To: design team
Subject: kick-off, folding multi-tool for bicycles

Riders need to tighten the usual screws of a bicycle at the roadside with one tool that lives in a pocket or on a bag. We want a folding multi-tool with its own clip. It sells in the middle of the market, so cost counts, but not ahead of feel and strength.

What it has to do:
- Drive hexagon sockets of 2.5, 3, 4 and 5 mm (ISO 2936), PH1 cross recesses (ISO 8764) and slots for a 0.6 x 3.5 mm blade (ISO 2380).
- Put 10 N m through the 5 mm key, used as a lever, with a push of no more than 200 N.
- Work at a right angle and in line, and reach screws 35 mm beyond the frame.
- Let a bare fingertip pick out any one tool. It starts to move under 1 to 6 N at its tip, stays at any angle and leaves its neighbours where they are.
- Let the owner reset that stiffness with one common key.

Folded:
- All six tools are in at once, within the outline of the frame.
- No more than 95 mm long, 22 mm high and 40 mm thick without the clip, and 120 g with it.
- It survives 100 N pressed on a row of folded tools, as when someone sits on it.

The clip goes on a belt loop or strap up to 10 mm thick with one hand, opens under 10 N and shuts by itself. It carries 50 N of keys and tugs. It isn't for climbing.

The tool is used in rain and carried against sweat, and gets no care beyond a wipe and a drop of oil.

We plan 100,000 a year. The maker is a hand-tool works. Dies are affordable at that volume, but every tool is put together by hand at a bench, with no time to match or fit pieces to each other.

The designer's answer:

**What the loads ask for**

The hardest case is the 5 mm key at a right angle to the frame. A push near the far end acts about 67 mm from the shank, so 10 N m needs 10 / 0.067 = 150 N. That push runs along the pivot's axis. It twists the shank and bends the frame sideways, but doesn't try to fold the tool, so the pivots need no lock.

The second case is 100 N on the tips of a folded row. The third is a 50 N tug on the clip.

**Six tools in 40 mm**

All six tools on one pivot would need 22 mm of bar, seven 0.5 mm washers, 0.8 mm for a spring washer and 18.4 mm for two side plates: 44.7 mm, which is over the limit. Interleaving two sets side by side takes the same width.

I put three tools on each of two pivots and let the sets pass one above the other. Each shank leaves its eye on a tangent, so its inner edge runs about 3 mm off the pivot line. The left tools lie above a rest pin in the middle of the frame, and the right ones lie below it. Each stack is then 16.3 mm, and the frame is 34.7 mm thick over its ribs.

The pivots are 67 mm apart. Reaches of 51 to 59.5 mm let every tip fold in past the eyes on the far pivot; the 5 mm key clears them by about 1.5 mm.

**Side plates that carry the lever**

The plates are weakest beside the pivot hole. If each takes 5 N m, a flat 4 mm aluminium strip has a net section of 7.3 x 4² / 6 = 19 mm³ there, or about 257 MPa. That is almost the yield of 6061-T6, some 275 MPa.

I forge the plates in 6061-T6 instead, thick at the pivots and slim at the necks. A 0.6 mm pad inside each end adds depth and bears the stack. The section modulus is then an estimated 40 mm³, which gives 125 MPa. Forging asks for a parting line at the widest outline, with faces that lean in from it. Four milled cross grooves keep the thumb from slipping. Both plates are the same piece.

**Tools curled from bar**

The tools are 42CrMo4, curled soft round a mandrel, then hardened and nickel plated. A forged and drilled eye would need its own die for each size, while a curled eye is only as thick as its bar. Hexagon bars lie with flats towards the washers. The 5 mm shank sees 10 N m / 23 mm³ = 430 MPa in shear. If nothing steadies the eye, it also bends at 150 N x 58.5 mm / 14.7 mm³ = 600 MPa. Together these make about 960 MPa, which calls for hardened alloy steel.

The key bar is drawn 0.03 mm under size to leave room for plating. The flat blade is ground on round 3.5 mm bar, which already has the blade's width. The cross point is milled before hardening.

**Friction that stays with one tool**

Detents would hold a tool only at fixed angles. I use friction instead. A sleeve nut is the axle, and an M4 screw draws the plates onto the stack. The nut stops 0.9 mm short of the screw's head, so the pull goes through the eyes. A wave washer pressed to 0.8 mm keeps that pull as faces wear.

The washer's force is an estimated 75 N. With friction of 0.15 on two faces at a radius of 5.5 mm, a tip 58 mm away starts to move at about 2 N.

Plain washers would drag the next tool along. Mine have flats that key on the sleeve, and the sleeve keys in both plates. This also lets one 2.5 mm key set the pivot.

**Stopping the folded rows**

The rest pin is cold-headed 6061 with a 7.5 mm barrel and a 9 mm collar for the middle tool of each row. It stops the tools, near their tips, about 1.5 to 4.2 mm proud of the plates' necks, because a flush tip gives a finger nothing to push. Its journals stand in blind holes, so it needs no fastening. A load of 100 N at the tips puts 100 x 58.5 / 33.5 = 175 N on the pin. Each journal sees 88 N x 1.4 mm / 1.44 mm³ = 85 MPa.

**A clip for one hand**

A split ring needs two hands, so the clip is a small carabiner with a sprung gate. It hangs by a welded ring from a stainless tab on the right pivot. A 2 mm aluminium spacer makes that stack as high as the left one.

The body is 4.8 mm 6061 rod, bent, with both ends pressed flat for the hinge and the nose. At 50 N, about 9.5 mm off the spine's centre line, it sees 50 x 9.5 / 10.9 = 44 MPa. The 2 mm link ring sees about 107 MPa.

The gate is bored for a coil spring, which pushes a small strut against a notch beside the hinge. The spring's 11 N puts about 12.3 N into the strut, on a line 2.5 mm from the rivet. That is some 31 N mm, or 3 N at the gate's middle. The nose is bevelled to a 0.3 mm ridge, so a gate that is out of line still slides on.

**Bought parts and assembly**

The bought parts are two ISO 7380 M4 x 10 screws, class 10.9 with a locking patch, and two DIN 137 M6 wave washers.

Spring and pusher go greased into the gate. The link ring goes on the body's small loop, the gate goes over the tongue, and the rivet is set. The tab passes through the ring's gap, and the ring is closed and welded.

The frame is built upwards from the rear plate: sleeve nuts, rest pin, both stacks, front plate, screws. The screws are tightened until each tool holds but moves by thumb.

**Check against the brief**

- **Drive sizes:** met as drawn for the keys and the flat blade. The cross point has plain 90 degree flutes, so its fit in PH1 recesses is to be tested. The standards' torque tests are still to be done.
- **10 N m:** to be tested. The plates calculate below yield. The shank's 960 MPa is more than the 900 MPa or so at which 42CrMo4 yields in its usual temper, so a harder one has to be set. The joint needs a proof load. The sleeve's wall is only 0.5 mm at its flats.
- **Push:** met, 150 N.
- **Reach:** met, about 41 mm clear of the folded frame for the shortest tool.
- **Right angle and in line:** met. The least free swing is 206 degrees, where the 2.5 mm key meets the link ring.
- **Moving force and holding:** to be tested, about 2 N by calculation. The keyed washers have about 2 degrees of play each way on the sleeve, and the sleeve has as much in the plates, so a neighbour may stir slightly.
- **Picking out one tool:** to be tested with real fingers.
- **Resetting:** met with a separate 2.5 mm key.
- **Folded within the outline:** missed. All six fold in together, but the tips stand proud as above, and the largest eye stands 2.6 mm beyond the plates' ends. That helps finger access and keeps the eye simple, but before release the plates must grow to cover tips and eyes, for which 95 x 22 mm leaves room, with a hollow in one plate beside each row's tips to let a finger in. The added metal has to stay within the 13 g left, and whether a finger still catches each tip between the plates has to be tried. The model doesn't have these larger plates and their hollows yet.
- **Folded size:** met, about 84 x 19 x 35 mm over eyes and tips.
- **Mass:** met, 107 g.
- **100 N on a folded row:** not shown yet. The rest pin's journals see 85 MPa if the row shares the load, and about 120 MPa if an outer tool takes it all, against a yield of 275 MPa. But the shanks bend over the pin, and the 2.5 mm key alone would see 100 N x 17.5 mm / 1.57 mm³ = 1115 MPa. The keys' temper must cover that too.
- **Clip opening:** met by calculation for a strap 10 mm thick and up to 8 mm wide, missed for a firm one that is wider. The open gate leaves 13 mm at the nose. A strap must then lie past the gate's tip before the gate can shut. The crown's inner face is 35.4 mm from the rivet and the tip swings at 24.1 mm, which leaves 35.4 - 24.1 = 11.3 mm; a crown 5 mm shorter would leave only about 6 mm. The crown closes in towards its sides, so a wider strap must curl or squash there. Firm, wide straps have to be tried in its curve, to learn how much broader it must be. The model doesn't have a broader crown.
- **Gate force and closing:** to be tested. I estimate up to 6 N at the middle when dry.
- **50 N on the clip:** met by calculation, with 44 MPa in the body against 275 MPa, and 107 MPa in the ring against about 200 MPa for soft 304.
- **Weather:** to be tested. Every piece is anodised, nickel plated or stainless, except the gate, which is bare aluminium.
- **Cost:** not costed.
- **Assembly without fitting:** not shown. The screws take up the stacks' height, but the tolerances on the plates' hole spacing, with 0.1 mm of play at sleeves and pin, are still to be worked out.

Three more compromises remain. The eyes aren't ground and have 0.3 mm of play on the sleeve, so the tools wobble a little. The gate doesn't lock. The nose accepts a gate up to 1.55 mm out of line, and the hinge's play and a bent rod could use almost all of that if they add up, so both need limits on the drawings before release.

design.py (build123d, millimetres) builds the pieces and their assembly, and ends with product, the parts list, where each made piece names the folder of its shop programs. Its other words: bodies: what moves as one, the first standing still; joins: how the copies of a body hold; joints: a tree, each at 0 in the pose drawn; after: joints that move first; holds_by: the pair that keeps a setting, or hand, or load; stops: copies that meet at the end of a range; loops: pins that close a linkage; springs: their two ends; order: each copy with the way it comes from, and how far; show: about six seconds of the product at work; stands: false if it is held, hung or bolted down; slack: loose by nature, but captive; along: threaded on before the wire is fixed; carries: the load of its use; yearly: how many are made in a year; spec: the ratings, loads, sizes and flows of such a product; turn: leaves its place by turning.

FILE: design.py
"""Folding bicycle multi-tool with a carabiner."""
from math import asin, atan, cos, degrees, hypot, radians, sin, sqrt, tan

from build123d import *


# Frame
SPAN = 67  # between the pivots
PIVOT_Z = 44.2
BACK, BACK_EDGE = 2.6, 1.2  # a plate's flat inner face lies this far under its parting line, and this far inside it
STATIONS = [(0, 8.1, 6.8), (5.5, 7.8, 6.5), (11, 6.8, 5.1), (16.5, 5.9, 3.9),
            (22, 5.7, 3.8), (28, 5.9, 4.6), (SPAN / 2, 6.2, 5.4)]  # x, half height, crown
PAD_D, PAD_H = 9.6, 0.6  # a pad inside each end bears the stack, and keeps 10 N m to 130 MPa beside the hole
SEAT_D, SEAT_Z, SEAT_RIM_Z = 8.2, 3.6, 3.9  # counterbore for an ISO 7380 M4 head, and where its chamfer starts
PIN_D, PIN_L, PIN_DROP, PIN_HOLE, PIN_DEPTH = 2.45, 22, 0.7, 2.55, 2.5  # the rest pin's journals stand in blind holes below the middle
BARREL_D, BARREL_L, CONE_L = 7.5, 10.4, 3.3  # its barrel stops the folded tools with their tips proud of the plates' necks
COLLAR_D, COLLAR_W, ON_COLLAR = 9, 2.4, ("Flat driver", "Hex key 3")  # its collar lifts the middle tool of each row to its neighbours
GROOVE_W, GROOVE_R, GROOVE_PITCH = 4, 1.5, 6
GROOVE_Z, RIB_Z, GRIP_L = 4.3, 6, 26

# Pivots
HEAD_D, HEAD_H, HEAD_RIM, HEAD_TOP, SOCKET, SOCKET_DEPTH = 7.6, 2.2, 0.4, 3.6, 2.5, 1.3  # ISO 7380 M4 with its stock socket
THREAD, PITCH, SCREW_L = 4, 0.7, 10  # a locking patch keeps the screw as it is set
SLEEVE_D, SLEEVE_L, TAP_DEPTH, DRILL_DEPTH = 5.8, 29, 11, 13  # a sleeve nut is the axle
FLATS, KEYED_PLAY = 5, 0.1  # two flats key it to the plates, and the washers to it
TIP_BREAK = 0.2  # on the sleeve and the rest pin
WASHER_D, WASHER_T = 12, 0.5
WAVE_BORE, WAVE_GAP = 6.4, 0.8  # a DIN 137 M6 wave washer, pressed to this height
SPACER_D, SPACER_T, SPACER_EDGE = 16, 2, 0.4

# Tools: bar size, reach from the pivot, angle of the shank
TOOLS = {"Hex key 5": (5, 58.5, 111), "Flat driver": (3.5, 59.5, 90), "Cross driver": (4, 58, 68),
         "Hex key 4": (4, 57.5, 205), "Hex key 3": (3, 54, 220), "Hex key 2.5": (2.5, 51, 233)}
BAR_UNDER = 0.03  # key bar is drawn this much under its size, so that the plated flats hold ISO 2936
EYE_BORE, EYE_WRAP = 6.1, 280  # the largest bar curls little tighter, and each tail ends clear of its shank
TIP_LAND = 0.95  # a key's end is chamfered to a circle of this share of its size
BLADE_T, BLADE_ANGLE = 0.6, 10  # ISO 2380, 0.6 x 3.5
POINT_D, POINT_ANGLE = 1.3, 26.5  # ISO 8764, PH1
FLUTE_ROOT, FLUTE_ANGLE, FLUTE_WORK, FLUTE_L = 0.35, 7, 4, 11  # the flutes are plain 90 degree vees

# Hanger
TAB_T, TAB_R, TAB_TIP_R, TAB_REACH, TAB_BORE, TAB_HOLE, TAB_ANGLE = 1, 7, 2.5, 10.7, 6.1, 2.5, 61
RING_WIRE, RING_R = 2, 5.3

# Carabiner: the rivet is its origin, and the shut gate lies along x
ROD_D, GATE_ANGLE, RING_X = 4.8, 141, -10
LOOP_X, LOOP_R, LOOP_TURN, SPINE_ANGLE, SPINE_L = -13.7, 7.2, 205, 22, 27.45
NECK_R = 7  # the rod bends no tighter
CROWN_R, CROWN_TURN, HOOK_R, NOSE_ANGLE = 9.5, 125, 22, 55  # the crown leaves 11 mm for a strap past the gate's tip
FLAT_T, FLAT_W, TAPER_L = 0.4 * ROD_D, 1.96 * ROD_D, 1.2 * ROD_D  # the rod runs into each pressed end in a taper
FLAT_L, TRIM_W, TRIM_R, TRIM_NECK = 7, 7, 0.8, 5  # the flats as pressed, and their width, corners and tapers as trimmed
TONGUE_X, TONGUE_END, SHOULDER_X, NOSE_X, NOSE_R = -4, 2.2, -5.2, 20.3, 8
NOTCH_AT, NOTCH_R, NOTCH_FLANKS = (0.7, 2.5), 0.8, (-29, 36)  # the pusher rocks in this greased notch beside the rivet
GATE_D, GATE_HEEL, GATE_TIP, GATE_BREAK = 5.2, -3, 24, 0.3
SLOT_W, CATCH_W, FORK_X, CATCH_Y = 2.2, 3.4, 4.3, 1.8  # slots for tongue and nose; the catch's floor leaves the tip here, at 45 degrees
NOSE_LAND, BEVEL_ANGLE = 0.3, 30  # the nose is bevelled to a ridge, which leads in a gate that is 1.5 out of line
BEVEL_FROM, BEVEL_TO, BEVEL_R = -7, 0.5, 0.3  # along the slope from the gate's tip, and the radius that the ridge runs out in
RIVET_D, RIVET_TAIL, RIVET_PLAY, RIVET_HEAD, RIVET_HEAD_H = 1.7, 1.2, 0.1, 2.5, 0.7
RIVET_SEAT = -1.9  # the rivet's shoulder stands on the far cheek, so that setting it doesn't close the fork
BORE_D, BORE_X = 3.6, 19  # the spring's bore, greased at assembly
PUSHER_D, PUSHER_L, DOME_R, DOME_H = 1.5, 5.5, 1.7, 1.3  # a strut, between the centres of its nose and its domed head
SPRING_D, SPRING_WIRE, SPRING_COILS, SPRING_FREE = 3.3, 0.6, 12, 14.2  # about 11 N, which holds the gate shut with 30 N mm
PUSHER_TILT = degrees(asin(NOTCH_AT[1] / PUSHER_L))
DOME_X = NOTCH_AT[0] + PUSHER_L * cos(radians(PUSHER_TILT))
SPRING_X = DOME_X + sqrt(DOME_R ** 2 - (SPRING_D / 2 - SPRING_WIRE) ** 2)
SPRING_L = BORE_X - SPRING_X

ON_BASE = (Align.CENTER, Align.CENTER, Align.MIN)


def plate_section(half, crown, sides=(1, -1)):
    """A flat back with round edges under a full crown; both lean in from the parting line."""
    with BuildSketch() as section:
        with BuildLine():
            for s in sides:
                Line((0, -BACK), (s * (half - BACK_EDGE), -BACK))
                Bezier((s * (half - BACK_EDGE), -BACK), (s * (half - BACK_EDGE / 4), -BACK), (s * (half - 0.05 * BACK), -0.8 * BACK), (s * half, 0))
                Bezier((s * half, 0), (s * (half - 0.07 * crown), 0.7 * crown), (s * 0.6 * half, crown), (0, crown))
            if len(sides) == 1:
                Line((0, crown), (0, -BACK))
        make_face()
    return section.sketch


def flatted(play=0):
    """The sleeve's section, or with play the hole that keys on it."""
    with BuildSketch() as section:
        Circle((SLEEVE_D + play) / 2)
        Rectangle(2 * SLEEVE_D, FLATS + play, mode=Mode.INTERSECT)
    return section.sketch


def make_plate_forging():
    with BuildPart() as forging:
        for x, half, crown in [(-x, half, crown) for x, half, crown in STATIONS[:0:-1]] + STATIONS:
            with BuildSketch(Plane.YZ.offset(x)):
                add(plate_section(half, crown))
        loft()
        for s in (1, -1):
            with BuildSketch(Plane.YZ.offset(s * SPAN / 2)):
                add(plate_section(*STATIONS[-1][1:], sides=[-s]))
            revolve(axis=Axis((s * SPAN / 2, 0, 0), (0, 0, 1)), revolution_arc=180)
        with BuildSketch(Plane.XY.offset(-BACK)), GridLocations(SPAN, 0, 2, 1):
            Circle(PAD_D / 2)
        extrude(amount=-PAD_H, taper=10)
    return forging.part


def make_side_plate():
    # The rear plate's outer face is like the front one's
    with BuildPart() as plate:
        add(make_plate_forging())
        split(bisect_by=Plane.XY.offset(RIB_Z), keep=Keep.BOTTOM)
        with BuildSketch(Plane.XZ):
            with Locations((0, GROOVE_Z)):
                with GridLocations(GROOVE_PITCH, 0, 2, 1):
                    RectangleRounded(GROOVE_W, 2 * GROOVE_W, GROOVE_R, align=(Align.CENTER, Align.MIN))
                outer = (GRIP_L - 3 * GROOVE_PITCH + GROOVE_W) / 2  # the outer two are wider, and run out where the crown falls
                with GridLocations(GRIP_L - outer, 0, 2, 1):
                    RectangleRounded(outer, 2 * GROOVE_W, GROOVE_R, align=(Align.CENTER, Align.MIN))
        extrude(amount=GRIP_L / 2, both=True, mode=Mode.SUBTRACT)
        with BuildSketch(), GridLocations(SPAN, 0, 2, 1):
            add(flatted(KEYED_PLAY))
        extrude(amount=RIB_Z, both=True, mode=Mode.SUBTRACT)
        with Locations((0, -PIN_DROP, -BACK)):
            Cylinder(PIN_HOLE / 2, PIN_DEPTH, align=ON_BASE, mode=Mode.SUBTRACT)
        with GridLocations(SPAN, 0, 2, 1):
            with Locations((0, 0, SEAT_Z)):
                Cylinder(SEAT_D / 2, HEAD_H + 1, align=ON_BASE, mode=Mode.SUBTRACT)
            with Locations((0, 0, SEAT_RIM_Z)):
                Cone(SEAT_D / 2, SEAT_D / 2 + HEAD_H, HEAD_H, align=ON_BASE, mode=Mode.SUBTRACT)
    return plate.part


def button_head(shank, length):
    with BuildPart() as part:
        with BuildSketch(Plane.XZ):
            with BuildLine():
                Polyline((HEAD_TOP / 2, HEAD_H), (0, HEAD_H), (0, -length), (shank / 2, -length),
                         (shank / 2, 0), (HEAD_D / 2, 0), (HEAD_D / 2, HEAD_RIM))
                RadiusArc((HEAD_D / 2, HEAD_RIM), (HEAD_TOP / 2, HEAD_H), -HEAD_D / 2)
            make_face()
        revolve(axis=Axis.Z)
    return part.part


def make_pivot_screw():
    with BuildPart() as screw:
        add(button_head(THREAD, SCREW_L))
        with BuildSketch(Plane.XY.offset(HEAD_H)):
            RegularPolygon(SOCKET / 2, 6, major_radius=False)
        extrude(amount=-SOCKET_DEPTH, mode=Mode.SUBTRACT)
    return screw.part


def make_sleeve_blank():
    with BuildPart() as blank:
        add(button_head(SLEEVE_D, SLEEVE_L))
        chamfer(blank.edges().sort_by(Axis.Z)[0], TIP_BREAK)
        with BuildSketch(), GridLocations(0, FLATS + SLEEVE_D, 1, 2):
            Rectangle(SLEEVE_D, SLEEVE_D)
        extrude(amount=-SLEEVE_L, mode=Mode.SUBTRACT)
    return blank.part


def make_sleeve_nut():
    """It ends short of the screw's head, so that the screw sets the wave washer. Its flats hold it, so its head is plain."""
    with BuildPart() as nut:
        add(make_sleeve_blank())
        with Locations(Plane.XY.offset(-SLEEVE_L).rotated((180, 0, 0))):
            Hole(THREAD / 2, TAP_DEPTH)
            Hole((THREAD - PITCH) / 2, DRILL_DEPTH)
    return nut.part


def make_washer():
    with BuildPart() as washer:
        with BuildSketch():
            Circle(WASHER_D / 2)
            add(flatted(KEYED_PLAY), mode=Mode.SUBTRACT)
        extrude(amount=WASHER_T)
    return washer.part


def tube(bore, outside, length):
    with BuildPart() as part:
        Cylinder(outside / 2, length, align=ON_BASE)
        Hole(bore / 2)
    return part.part


def make_wave_washer():
    return tube(WAVE_BORE, WASHER_D, WASHER_T)


def pin_profile():
    """Collar, barrel, cone and journal, from the middle to one end."""
    collar, barrel, journal = COLLAR_D / 2, BARREL_D / 2, PIN_D / 2
    return [(collar, COLLAR_W / 2 - TIP_BREAK), (collar - TIP_BREAK, COLLAR_W / 2), (barrel, COLLAR_W / 2), (barrel, BARREL_L / 2),
            (journal, BARREL_L / 2 + CONE_L), (journal, PIN_L / 2 - TIP_BREAK), (journal - TIP_BREAK, PIN_L / 2), (0, PIN_L / 2)]


def make_rest_pin():
    with BuildPart() as pin:
        with BuildSketch(Plane.XZ):
            Polygon((0, 0), (COLLAR_D / 2, 0), *pin_profile(), align=None)
            mirror(about=Plane.XZ)
        revolve(axis=Axis.Z)
    return pin.part


def make_spacer():
    with BuildPart() as spacer:
        add(tube(TAB_BORE, SPACER_D, SPACER_T))
        fillet(spacer.edges().filter_by(GeomType.CIRCLE).group_by(SortBy.RADIUS)[-1], SPACER_EDGE)
    return spacer.part


def eye_radius(name):
    """Of the bar's centre line. A hexagon has its flats to the washers and a corner to the axle."""
    size = TOOLS[name][0]
    return EYE_BORE / 2 + (size / 2 if name == "Flat driver" else size / sqrt(3))


def tip_plane(name):
    return Plane((TOOLS[name][1], eye_radius(name), 0), x_dir=(0, 1, 0), z_dir=(-1, 0, 0))


def curled_bar(name):
    """The shank runs along x and leaves the eye on a tangent."""
    size, reach, _ = TOOLS[name]
    with BuildPart() as bar:
        with BuildLine():
            Line((reach, eye_radius(name)), (0, eye_radius(name)))
            CenterArc((0, 0), eye_radius(name), 90, EYE_WRAP)
        with BuildSketch(tip_plane(name)):
            Circle(size / 2) if name == "Flat driver" else RegularPolygon((size - BAR_UNDER) / 2, 6, major_radius=False)
        sweep()
    return bar.part


def pointed(name, land, angle):
    """The curled bar with a cone at its end."""
    size, tip = TOOLS[name][0], tip_plane(name)
    with BuildPart() as bar:
        add(curled_bar(name))
        with BuildSketch(Plane(tip.origin, x_dir=tip.x_dir)):
            Polygon((land / 2, 0), (size, 0), (size, (size - land / 2) / tan(radians(angle))), align=None)
        revolve(axis=Axis(tip.origin, tip.z_dir), mode=Mode.SUBTRACT)
    return bar.part


def make_hex_key(name):
    return pointed(name, TIP_LAND * TOOLS[name][0], 45)


def make_flat_driver(name="Flat driver"):
    size, reach, _ = TOOLS[name]
    taper = size / 2 / tan(radians(BLADE_ANGLE))
    with BuildPart() as driver:
        add(curled_bar(name))
        with BuildSketch(), Locations((reach, eye_radius(name))):
            for s in (1, -1):
                edge, back = s * BLADE_T / 2, s * (BLADE_T + size) / 2
                Polygon(*[(0, edge), (0, back), (-taper, back)][::s], align=None)
        extrude(amount=size, both=True, mode=Mode.SUBTRACT)
    return driver.part


def flute_line(size):
    """Distance from the tip and from the axis of a flute's root, which runs out in the shank."""
    return [(0, FLUTE_ROOT), (FLUTE_WORK, FLUTE_ROOT + FLUTE_WORK * tan(radians(FLUTE_ANGLE))), (FLUTE_L, 0.6 * size)]


def make_cross_driver(name="Cross driver"):
    size, tip = TOOLS[name][0], tip_plane(name)
    with BuildPart() as driver:
        add(pointed(name, POINT_D, POINT_ANGLE))
        for turn in range(0, 360, 90):
            for back, root in flute_line(size):
                with BuildSketch(tip.offset(back)):
                    Polygon((root, 0), (root + size, -size), (root + size, size), align=None, rotation=turn)
            loft(ruled=True, mode=Mode.SUBTRACT)
    return driver.part


def make_hanger_tab():
    lean = asin((TAB_R - TAB_TIP_R) / TAB_REACH)
    root, tip = Vector(sin(lean), cos(lean)) * TAB_R, Vector(TAB_REACH, 0) + Vector(sin(lean), cos(lean)) * TAB_TIP_R
    with BuildPart() as tab:
        with BuildSketch():
            with BuildLine():
                ThreePointArc(root, (-TAB_R, 0), (root.X, -root.Y))
                ThreePointArc(tip, (TAB_REACH + TAB_TIP_R, 0), (tip.X, -tip.Y))
                mirror(Line(root, tip), about=Plane.XZ)
            make_face()
            Circle(TAB_BORE / 2, mode=Mode.SUBTRACT)
            with Locations((TAB_REACH, 0)):
                Circle(TAB_HOLE / 2, mode=Mode.SUBTRACT)
        extrude(amount=TAB_T)
    return tab.part


def make_link_ring():
    # It is closed through the tab and butt welded on the x axis
    with BuildPart() as ring:
        Torus(RING_R, RING_WIRE / 2)
    return ring.part


def rod_line():
    """The carabiner's centre line, from the tongue's taper to the nose's."""
    with BuildLine() as line:
        run = Line((TONGUE_X - TAPER_L, 0), (LOOP_X, 0))
        run = JernArc(run @ 1, run % 1, LOOP_R, -LOOP_TURN)
        run = JernArc(run @ 1, run % 1, NECK_R, LOOP_TURN - 180 + SPINE_ANGLE)
        run = PolarLine(run @ 1, SPINE_L, SPINE_ANGLE)
        run = JernArc(run @ 1, run % 1, CROWN_R, -CROWN_TURN)
        run = JernArc(run @ 1, run % 1, HOOK_R, CROWN_TURN + NOSE_ANGLE - SPINE_ANGLE - 180)
    return line.wire(), Plane(run @ 1, x_dir=(0, 0, 1), z_dir=run % 1)


def tongue_edge():
    """Clockwise from the inner side of the taper, round the notch and the rivet, to the outer side."""
    w, neck, (low, high) = TRIM_W / 2, TRIM_NECK / 2, NOTCH_FLANKS
    shoulder = [(TONGUE_X - TAPER_L, neck), (SHOULDER_X - (w - neck), neck), (SHOULDER_X, w)]
    with BuildLine() as edge:
        notch = CenterArc(NOTCH_AT, NOTCH_R, 90 + high, 180 + low - high)
        lip = Line(((notch @ 0).X, w), notch @ 0)
        FilletPolyline(*shoulder, lip @ 0, radius=TRIM_R)
        flank = PolarLine(notch @ 1, TONGUE_END - (notch @ 1).X, low, length_mode=LengthMode.HORIZONTAL)
        FilletPolyline(flank @ 1, (TONGUE_END, -w), *[(x, -y) for x, y in shoulder[::-1]], radius=TRIM_R)
    return edge.wire()


def nose_edge():
    """Clockwise from the outer side of the taper, along the slope that the gate shuts on, to the inner side."""
    w, slope, drop = TRIM_W / 2, tan(radians(NOSE_ANGLE)), GATE_TIP - CATCH_Y
    inner, outer = (rod_line()[1].from_local_coords((0, s * TRIM_NECK / 2, 0)) for s in (1, -1))
    root = (inner.X * slope - inner.Y - drop) / (slope - 1)
    with BuildLine() as edge:
        FilletPolyline(outer, (outer.X - (outer.Y + w) / slope, -w), (NOSE_X, -w), (NOSE_X, NOSE_X - drop), (root, root - drop), inner,
                       radius=[NOSE_R, TRIM_R, TRIM_R, NOSE_R])
    return edge.wire()


def bevel_line():
    """The ends of the bevels' axis, beside the nose's slope."""
    return [Vector(GATE_TIP, CATCH_Y) + Vector(along, BEVEL_R).rotate(Axis.Z, 45) for along in (BEVEL_FROM, BEVEL_TO)]


def make_carabiner_body():
    """Round rod, bent to a pear; both ends are pressed flat and trimmed, and the nose is bevelled."""
    line, nose_end = rod_line()
    tongue_end = Plane((TONGUE_X - TAPER_L, 0), x_dir=(0, 0, 1), z_dir=(1, 0, 0))
    with BuildPart() as body:
        with BuildSketch(tongue_end):
            Circle(ROD_D / 2)
        sweep(path=line)
        for end, edge in ((tongue_end, tongue_edge()), (nose_end, nose_edge())):
            with BuildPart():
                with BuildSketch(end):
                    RectangleRounded(ROD_D, ROD_D, 0.49 * ROD_D)
                for along in (TAPER_L, TAPER_L + FLAT_L):
                    with BuildSketch(end.offset(along)):
                        RectangleRounded(FLAT_T, FLAT_W, 0.1)
                loft(ruled=True)
                with BuildSketch():
                    make_face(edge.close().edges())
                extrude(amount=ROD_D, both=True, mode=Mode.INTERSECT)
        first, last = bevel_line()
        with BuildSketch(Plane.XY.offset(NOSE_LAND / 2)):
            SlotCenterPoint((first + last) / 2, last, 2 * BEVEL_R)
        bevel = extrude(amount=FLAT_T, taper=BEVEL_ANGLE - 90, mode=Mode.SUBTRACT)
        mirror(bevel, about=Plane.XY, mode=Mode.SUBTRACT)
        Hole((RIVET_D + RIVET_PLAY) / 2)
    return body.part


def make_gate():
    with BuildPart() as gate:
        with BuildSketch(Plane.YZ.offset(GATE_HEEL)):
            Circle(GATE_D / 2)
        extrude(amount=GATE_TIP - GATE_HEEL)
        chamfer(gate.edges().filter_by(GeomType.CIRCLE), GATE_BREAK)
        with BuildSketch(Plane.YZ.offset(GATE_HEEL)):
            Circle(BORE_D / 2)
        extrude(amount=BORE_X - GATE_HEEL, mode=Mode.SUBTRACT)
        with BuildSketch(), Locations((FORK_X, 0)):  # the fork over the tongue
            Rectangle(2 * GATE_D, 2 * GATE_D, align=(Align.MAX, Align.CENTER))
        extrude(amount=SLOT_W / 2, both=True, mode=Mode.SUBTRACT)
        with BuildSketch(), Locations((GATE_TIP, CATCH_Y)):  # the slot whose floor stops on the nose
            Rectangle(3 * GATE_D, GATE_D, rotation=45, align=(Align.CENTER, Align.MAX))
        extrude(amount=CATCH_W / 2, both=True, mode=Mode.SUBTRACT)
        Hole((RIVET_TAIL + RIVET_PLAY) / 2)
        with Locations(Plane.XY.reverse().offset(RIVET_SEAT)):
            Cylinder((RIVET_D + RIVET_PLAY) / 2, GATE_D, align=ON_BASE, mode=Mode.SUBTRACT)
    return gate.part


def make_pusher():
    """The centre of its round nose is the origin; the spring's end coil sits on its domed head."""
    r, under = PUSHER_D / 2, PUSHER_L + DOME_R - DOME_H
    with BuildPart() as pusher:
        with BuildSketch(Plane.XZ):
            with BuildLine():
                RadiusArc((0, -r), (r, 0), -r)
                neck = Polyline((r, 0), (r, under), (sqrt(DOME_H * (2 * DOME_R - DOME_H)), under))
                RadiusArc(neck @ 1, (0, under + DOME_H), -DOME_R)
                Line((0, under + DOME_H), (0, -r))
            make_face()
        revolve(axis=Axis.Z)
    return pusher.part


def make_gate_spring():
    return tube(SPRING_D - 2 * SPRING_WIRE, SPRING_D, SPRING_L)


def make_gate_rivet():
    """As set: a shouldered pin, whose head stands a little clear of the near cheek and whose tail grips the far one."""
    top, foot = GATE_D / 2 + RIVET_PLAY / 2, -GATE_D / 2
    with BuildPart() as rivet:
        with BuildSketch(Plane.XZ):
            with BuildLine():
                side = Polyline((RIVET_HEAD / 2, top), (RIVET_D / 2, top), (RIVET_D / 2, RIVET_SEAT), (RIVET_TAIL / 2, RIVET_SEAT),
                                (RIVET_TAIL / 2, foot), (0.85 * RIVET_TAIL, foot))
                axis = Line((0, top + RIVET_HEAD_H), (0, foot - RIVET_TAIL / 2))
                for end in (0, 1):
                    TangentArc(axis @ end, side @ end, tangent=(1, 0))
            make_face()
        revolve(axis=Axis.Z)
    return rivet.part


# The two stacks, from the front plate to the rear one
STACKS = {-1: ["Wave washer", "Washer", "Hex key 5", "Washer", "Flat driver", "Washer", "Cross driver", *3 * ["Washer"]],
          1: ["Wave washer", "Washer", "Hex key 4", "Washer", "Hex key 3", "Washer", "Hex key 2.5", "Washer", "Spacer", "Washer", "Hanger tab", "Washer"]}
THICK = {"Wave washer": WAVE_GAP, "Washer": WASHER_T, "Spacer": SPACER_T, "Hanger tab": TAB_T} | {name: TOOLS[name][0] for name in TOOLS}
GAP = sum(THICK[name] for name in STACKS[-1])
PLATE_Y = GAP / 2 + PAD_H + BACK

SEAT_Y = PLATE_Y + SEAT_Z


def on_pivot(side, y, angle=0):
    return Location((side * SPAN / 2, y, PIVOT_Z), (90, 0, angle))


def stacked(name):
    """The places of a piece's copies in the stacks: a tool by its middle, the others by their rear face."""
    places = []
    for side, stack in STACKS.items():
        for i in (i for i, item in enumerate(stack) if item == name):
            rear = sum(THICK[item] for item in stack[:i + 1]) - GAP / 2
            places.append(on_pivot(side, rear - THICK[name] / 2, TOOLS[name][2]) if name in TOOLS else on_pivot(side, rear))
    return places

HANGER = stacked("Hanger tab")[0] * Location((0, 0, TAB_T / 2), (0, 0, TAB_ANGLE))
RING = HANGER * Location((TAB_REACH + RING_R, 0, 0), (90, 0, 180))
CLIP = Location(RING.position, (90, 0, GATE_ANGLE)) * Location((-RING_X, 0, 0), (180, 0, 0))
STRUT = CLIP * Location(NOTCH_AT, (0, 0, -PUSHER_TILT))

if __name__ == "__main__":
    plate, screw, nut, washer, wave = make_side_plate(), make_pivot_screw(), make_sleeve_nut(), make_washer(), make_wave_washer()
    assembly = Compound(children=[
        on_pivot(0, -PLATE_Y) * plate,  # Side plate-1
        Rot(0, 0, 180) * on_pivot(0, -PLATE_Y) * plate,  # Side plate-2
        on_pivot(0, 0) * Pos(0, -PIN_DROP) * make_rest_pin(),  # Rest pin-1
        *[on_pivot(side, -SEAT_Y) * screw for side in STACKS],  # Pivot screw
        *[on_pivot(side, SEAT_Y) * Rot(180, 0, 0) * nut for side in STACKS],  # Sleeve nut
        *[place * wave for place in stacked("Wave washer")],  # Wave washer
        *[place * washer for place in stacked("Washer")],  # Washer
        stacked("Hex key 5")[0] * make_hex_key("Hex key 5"),  # Hex key 5-1
        stacked("Flat driver")[0] * make_flat_driver(),  # Flat driver-1
        stacked("Cross driver")[0] * make_cross_driver(),  # Cross driver-1
        stacked("Hex key 4")[0] * make_hex_key("Hex key 4"),  # Hex key 4-1
        stacked("Hex key 3")[0] * make_hex_key("Hex key 3"),  # Hex key 3-1
        stacked("Hex key 2.5")[0] * make_hex_key("Hex key 2.5"),  # Hex key 2.5-1
        stacked("Spacer")[0] * make_spacer(),  # Spacer-1
        HANGER * Pos(0, 0, -TAB_T / 2) * make_hanger_tab(),  # Hanger tab-1
        RING * make_link_ring(),  # Link ring-1
        CLIP * make_carabiner_body(),  # Carabiner body-1
        CLIP * make_gate(),  # Gate-1
        CLIP * Rot(180, 0, 0) * make_gate_rivet(),  # Gate rivet-1
        STRUT * Rot(0, 90, 0) * make_pusher(),  # Pusher-1
        CLIP * Location((SPRING_X, 0, 0), (0, 90, 0)) * make_gate_spring(),  # Gate spring-1
    ])


def at(place, x=0, y=0, z=0):
    return list((place * Pos(x, y, z)).position)


def way(place, x=0, y=0, z=0):
    return list(Vector(at(place, x, y, z)) - place.position)


def made(name, material, finish, **more):
    return {name: {"folder": name.lower().replace(" ", "_").replace(".", "_"), "material": material, "finish": finish, **more}}


FRONT, BLUE = [0, -1, 0], "#0a5fd0 anodised aluminium"
# Folded, a shank lies on the rest pin. With the others folded it swings round to this angle, where it lies on the far key.
# The smallest key meets the ring before that, and from there takes the hanger along
SWING = {"Hex key 5": (275.9, "Hex key 4-1", "Washer-1"), "Flat driver": (301.8, "Hex key 3-1", "Washer-2"),
         "Cross driver": (312.8, "Hex key 2.5-1", "Washer-3"), "Hex key 4": (455.5, "Hex key 5-1", "Washer-7"),
         "Hex key 3": (459.2, "Flat driver-1", "Washer-8"), "Hex key 2.5": (389, None, "Washer-9")}
PIN_SLOPE = degrees(atan(2 * PIN_DROP / SPAN))
PIN_LIFT = {name: degrees(asin(((COLLAR_D if name in ON_COLLAR else BARREL_D) - EYE_BORE) / hypot(SPAN, 2 * PIN_DROP))) for name in TOOLS}
FOLDED = {name: (180 + PIN_SLOPE if name in STACKS[1] else -PIN_SLOPE) + PIN_LIFT[name] - TOOLS[name][2] for name in TOOLS}
HANGER_ASIDE, GATE_OPEN = -70, 46.2

product = {
    "name": "Folding bicycle multi-tool with carabiner",
    "yearly": 100000,
    "pieces": {
        **made("Side plate", "aluminium 6061-T6", BLUE),
        **{k: v for name in TOOLS for k, v in made(name, "alloy steel 42CrMo4", "nickel").items()},
        **made("Sleeve nut", "bolt steel 23MnB4", "nickel", threads=[{"male": False, "d": THREAD, "pitch": PITCH, "from": [0, 0, -SLEEVE_L], "to": [0, 0, TAP_DEPTH - SLEEVE_L]}]),
        **made("Rest pin", "aluminium 6061-T6", BLUE),
        **made("Spacer", "aluminium 5052-H32", BLUE),
        **made("Hanger tab", "stainless spring steel 301", "stainless steel"),
        **made("Washer", "stainless spring steel 301", "stainless steel"),
        **made("Link ring", "stainless steel 304", "stainless steel", set=True),
        **made("Carabiner body", "aluminium 6061-T6", BLUE),
        **made("Gate", "aluminium 6061-T6", "aluminium"),
        **made("Gate rivet", "stainless steel 304", "stainless steel", set=True),
        **made("Pusher", "cold-heading steel C10C", "nickel"),
        **made("Gate spring", "stainless spring steel 301", "stainless steel"),
        "Pivot screw": {"bought": f"ISO7380 M{THREAD}x{SCREW_L} class 10.9 with locking patch", "material": "bolt steel 23MnB4", "finish": "nickel"},
        "Wave washer": {"bought": "DIN137 M6", "material": "stainless spring steel 301", "finish": "stainless steel"},
    },
    "bodies": {"frame": ["Side plate-1"], **{name: [f"{name}-1"] for name in TOOLS},
               "hanger": ["Hanger tab-1"], "ring": ["Link ring-1"], "carabiner": ["Carabiner body-1"],
               "gate": ["Gate-1", "Gate rivet-1", "Gate spring-1"], "pusher": ["Pusher-1"]},
    "joins": [["Gate rivet-1", "Gate-1", "stake"]],
    "joints": [
        *[{"name": name, "type": "hinge", "on": "frame", "moves": name, "at": at(stacked(name)[0]), "axis": FRONT,
           "range": [FOLDED[name], far - TOOLS[name][2]], "holds_by": [washer, f"{name}-1"],
           **({"after": {"hanger": HANGER_ASIDE} | {other: FOLDED[other] for other in TOOLS if other != name}} if meets else {})}
          for name, (far, meets, washer) in SWING.items()],
        {"name": "hanger", "type": "hinge", "on": "frame", "moves": "hanger", "at": at(HANGER), "axis": FRONT,
         "range": [-156, 49], "holds_by": ["Washer-11", "Hanger tab-1"]},
        # The ring also rolls in its hole, and the carabiner slides and tumbles in the ring
        {"name": "ring", "type": "hinge", "on": "hanger", "moves": "ring", "at": at(HANGER, TAB_REACH), "axis": FRONT, "slack": True},
        {"name": "carabiner", "type": "hinge", "on": "ring", "moves": "carabiner", "at": at(RING), "axis": way(CLIP, x=1), "slack": True},
        {"name": "gate", "type": "hinge", "on": "carabiner", "moves": "gate", "at": at(CLIP), "axis": way(CLIP, z=1), "range": [0, GATE_OPEN]},
        {"name": "pusher", "type": "hinge", "on": "carabiner", "moves": "pusher", "at": at(STRUT), "axis": way(CLIP, z=1)},
    ],
    # The spring keeps the pusher's nose in its notch, while its head slides in the gate's bore
    "loops": [{"between": ["gate", "pusher"], "type": "slot", "at": at(CLIP, DOME_X), "axis": way(CLIP, z=1), "along": way(CLIP, x=1)}],
    "stops": [*[{"joint": "gate", "at": angle, "between": ["Gate-1", "Carabiner body-1"]} for angle in (0, GATE_OPEN)],
              *[{"joint": name, "at": FOLDED[name], "between": [f"{name}-1", "Rest pin-1"]} for name in TOOLS],
              *[{"joint": name, "at": far - TOOLS[name][2], "between": [f"{name}-1", meets]} for name, (far, meets, _) in SWING.items() if meets]],
    "springs": [{"copy": "Gate spring-1", "from": ["pusher", at(CLIP, SPRING_X)], "to": ["gate", at(CLIP, BORE_X)]}],
    "order": [
        {"group": "clip", "steps": [
            {"group": "sprung gate", "steps": [
                {"put": ["Gate-1"]},
                *[{"put": [copy], "from": way(CLIP, x=-1), "travel": GATE_TIP} for copy in ("Gate spring-1", "Pusher-1")]]},
            {"put": ["Carabiner body-1"]},
            {"put": ["Link ring-1"], "from": way(CLIP, x=1), "travel": 20},
            {"put": ["@sprung gate"], "turn": {"at": at(STRUT), "axis": way(CLIP, z=1), "angle": 30}, "path": [way(CLIP, x=4.9), way(CLIP, z=10)]},
            {"put": ["Gate rivet-1"], "from": way(CLIP, z=-1), "travel": 10},
            {"put": ["Hanger tab-1"], "from": way(HANGER, x=-1), "travel": 10}]},  # through the ring's gap
        {"put": ["Side plate-2"]},
        {"put": ["Sleeve nut-1", "Sleeve nut-2"], "from": [0, 1, 0], "travel": 35},
        *[{"put": [copy], "from": FRONT, "travel": 30} for copy in (
            "Rest pin-1", "Washer-6", "Washer-5", "Washer-4", "Cross driver-1", "Washer-3", "Flat driver-1", "Washer-2", "Hex key 5-1",
            "Washer-1", "Wave washer-1", "Washer-12", "@clip", "Washer-11", "Spacer-1", "Washer-10", "Hex key 2.5-1", "Washer-9",
            "Hex key 3-1", "Washer-8", "Hex key 4-1", "Washer-7", "Wave washer-2", "Side plate-1")],
        {"put": ["Pivot screw-1", "Pivot screw-2"], "from": FRONT, "travel": 15},
    ],
    "show": [{"move": {"gate": GATE_OPEN}, "seconds": 0.6},
             {"move": {"gate": 0}, "seconds": 0.3},
             {"move": {"hanger": HANGER_ASIDE}, "seconds": 0.7},
             {"move": FOLDED, "seconds": 1.5},
             {"move": {"Hex key 5": 180 - TOOLS["Hex key 5"][2]}, "seconds": 1.2},
             {"move": {name: 0 for name in TOOLS}, "seconds": 1.2},
             {"move": {"hanger": 0}, "seconds": 0.6}],
    "carries": [{"on": ["Carabiner body-1"], "newtons": 50, "way": way(HANGER, x=1)}],
    "spec": {"grams": 107, "loads": [{"on": "Hex key 5-1", "newtons": 150, "way": FRONT,
                                     "at": at(stacked("Hex key 5")[0], y=eye_radius("Hex key 5") - SPAN)}]},
    "stands": False,
}
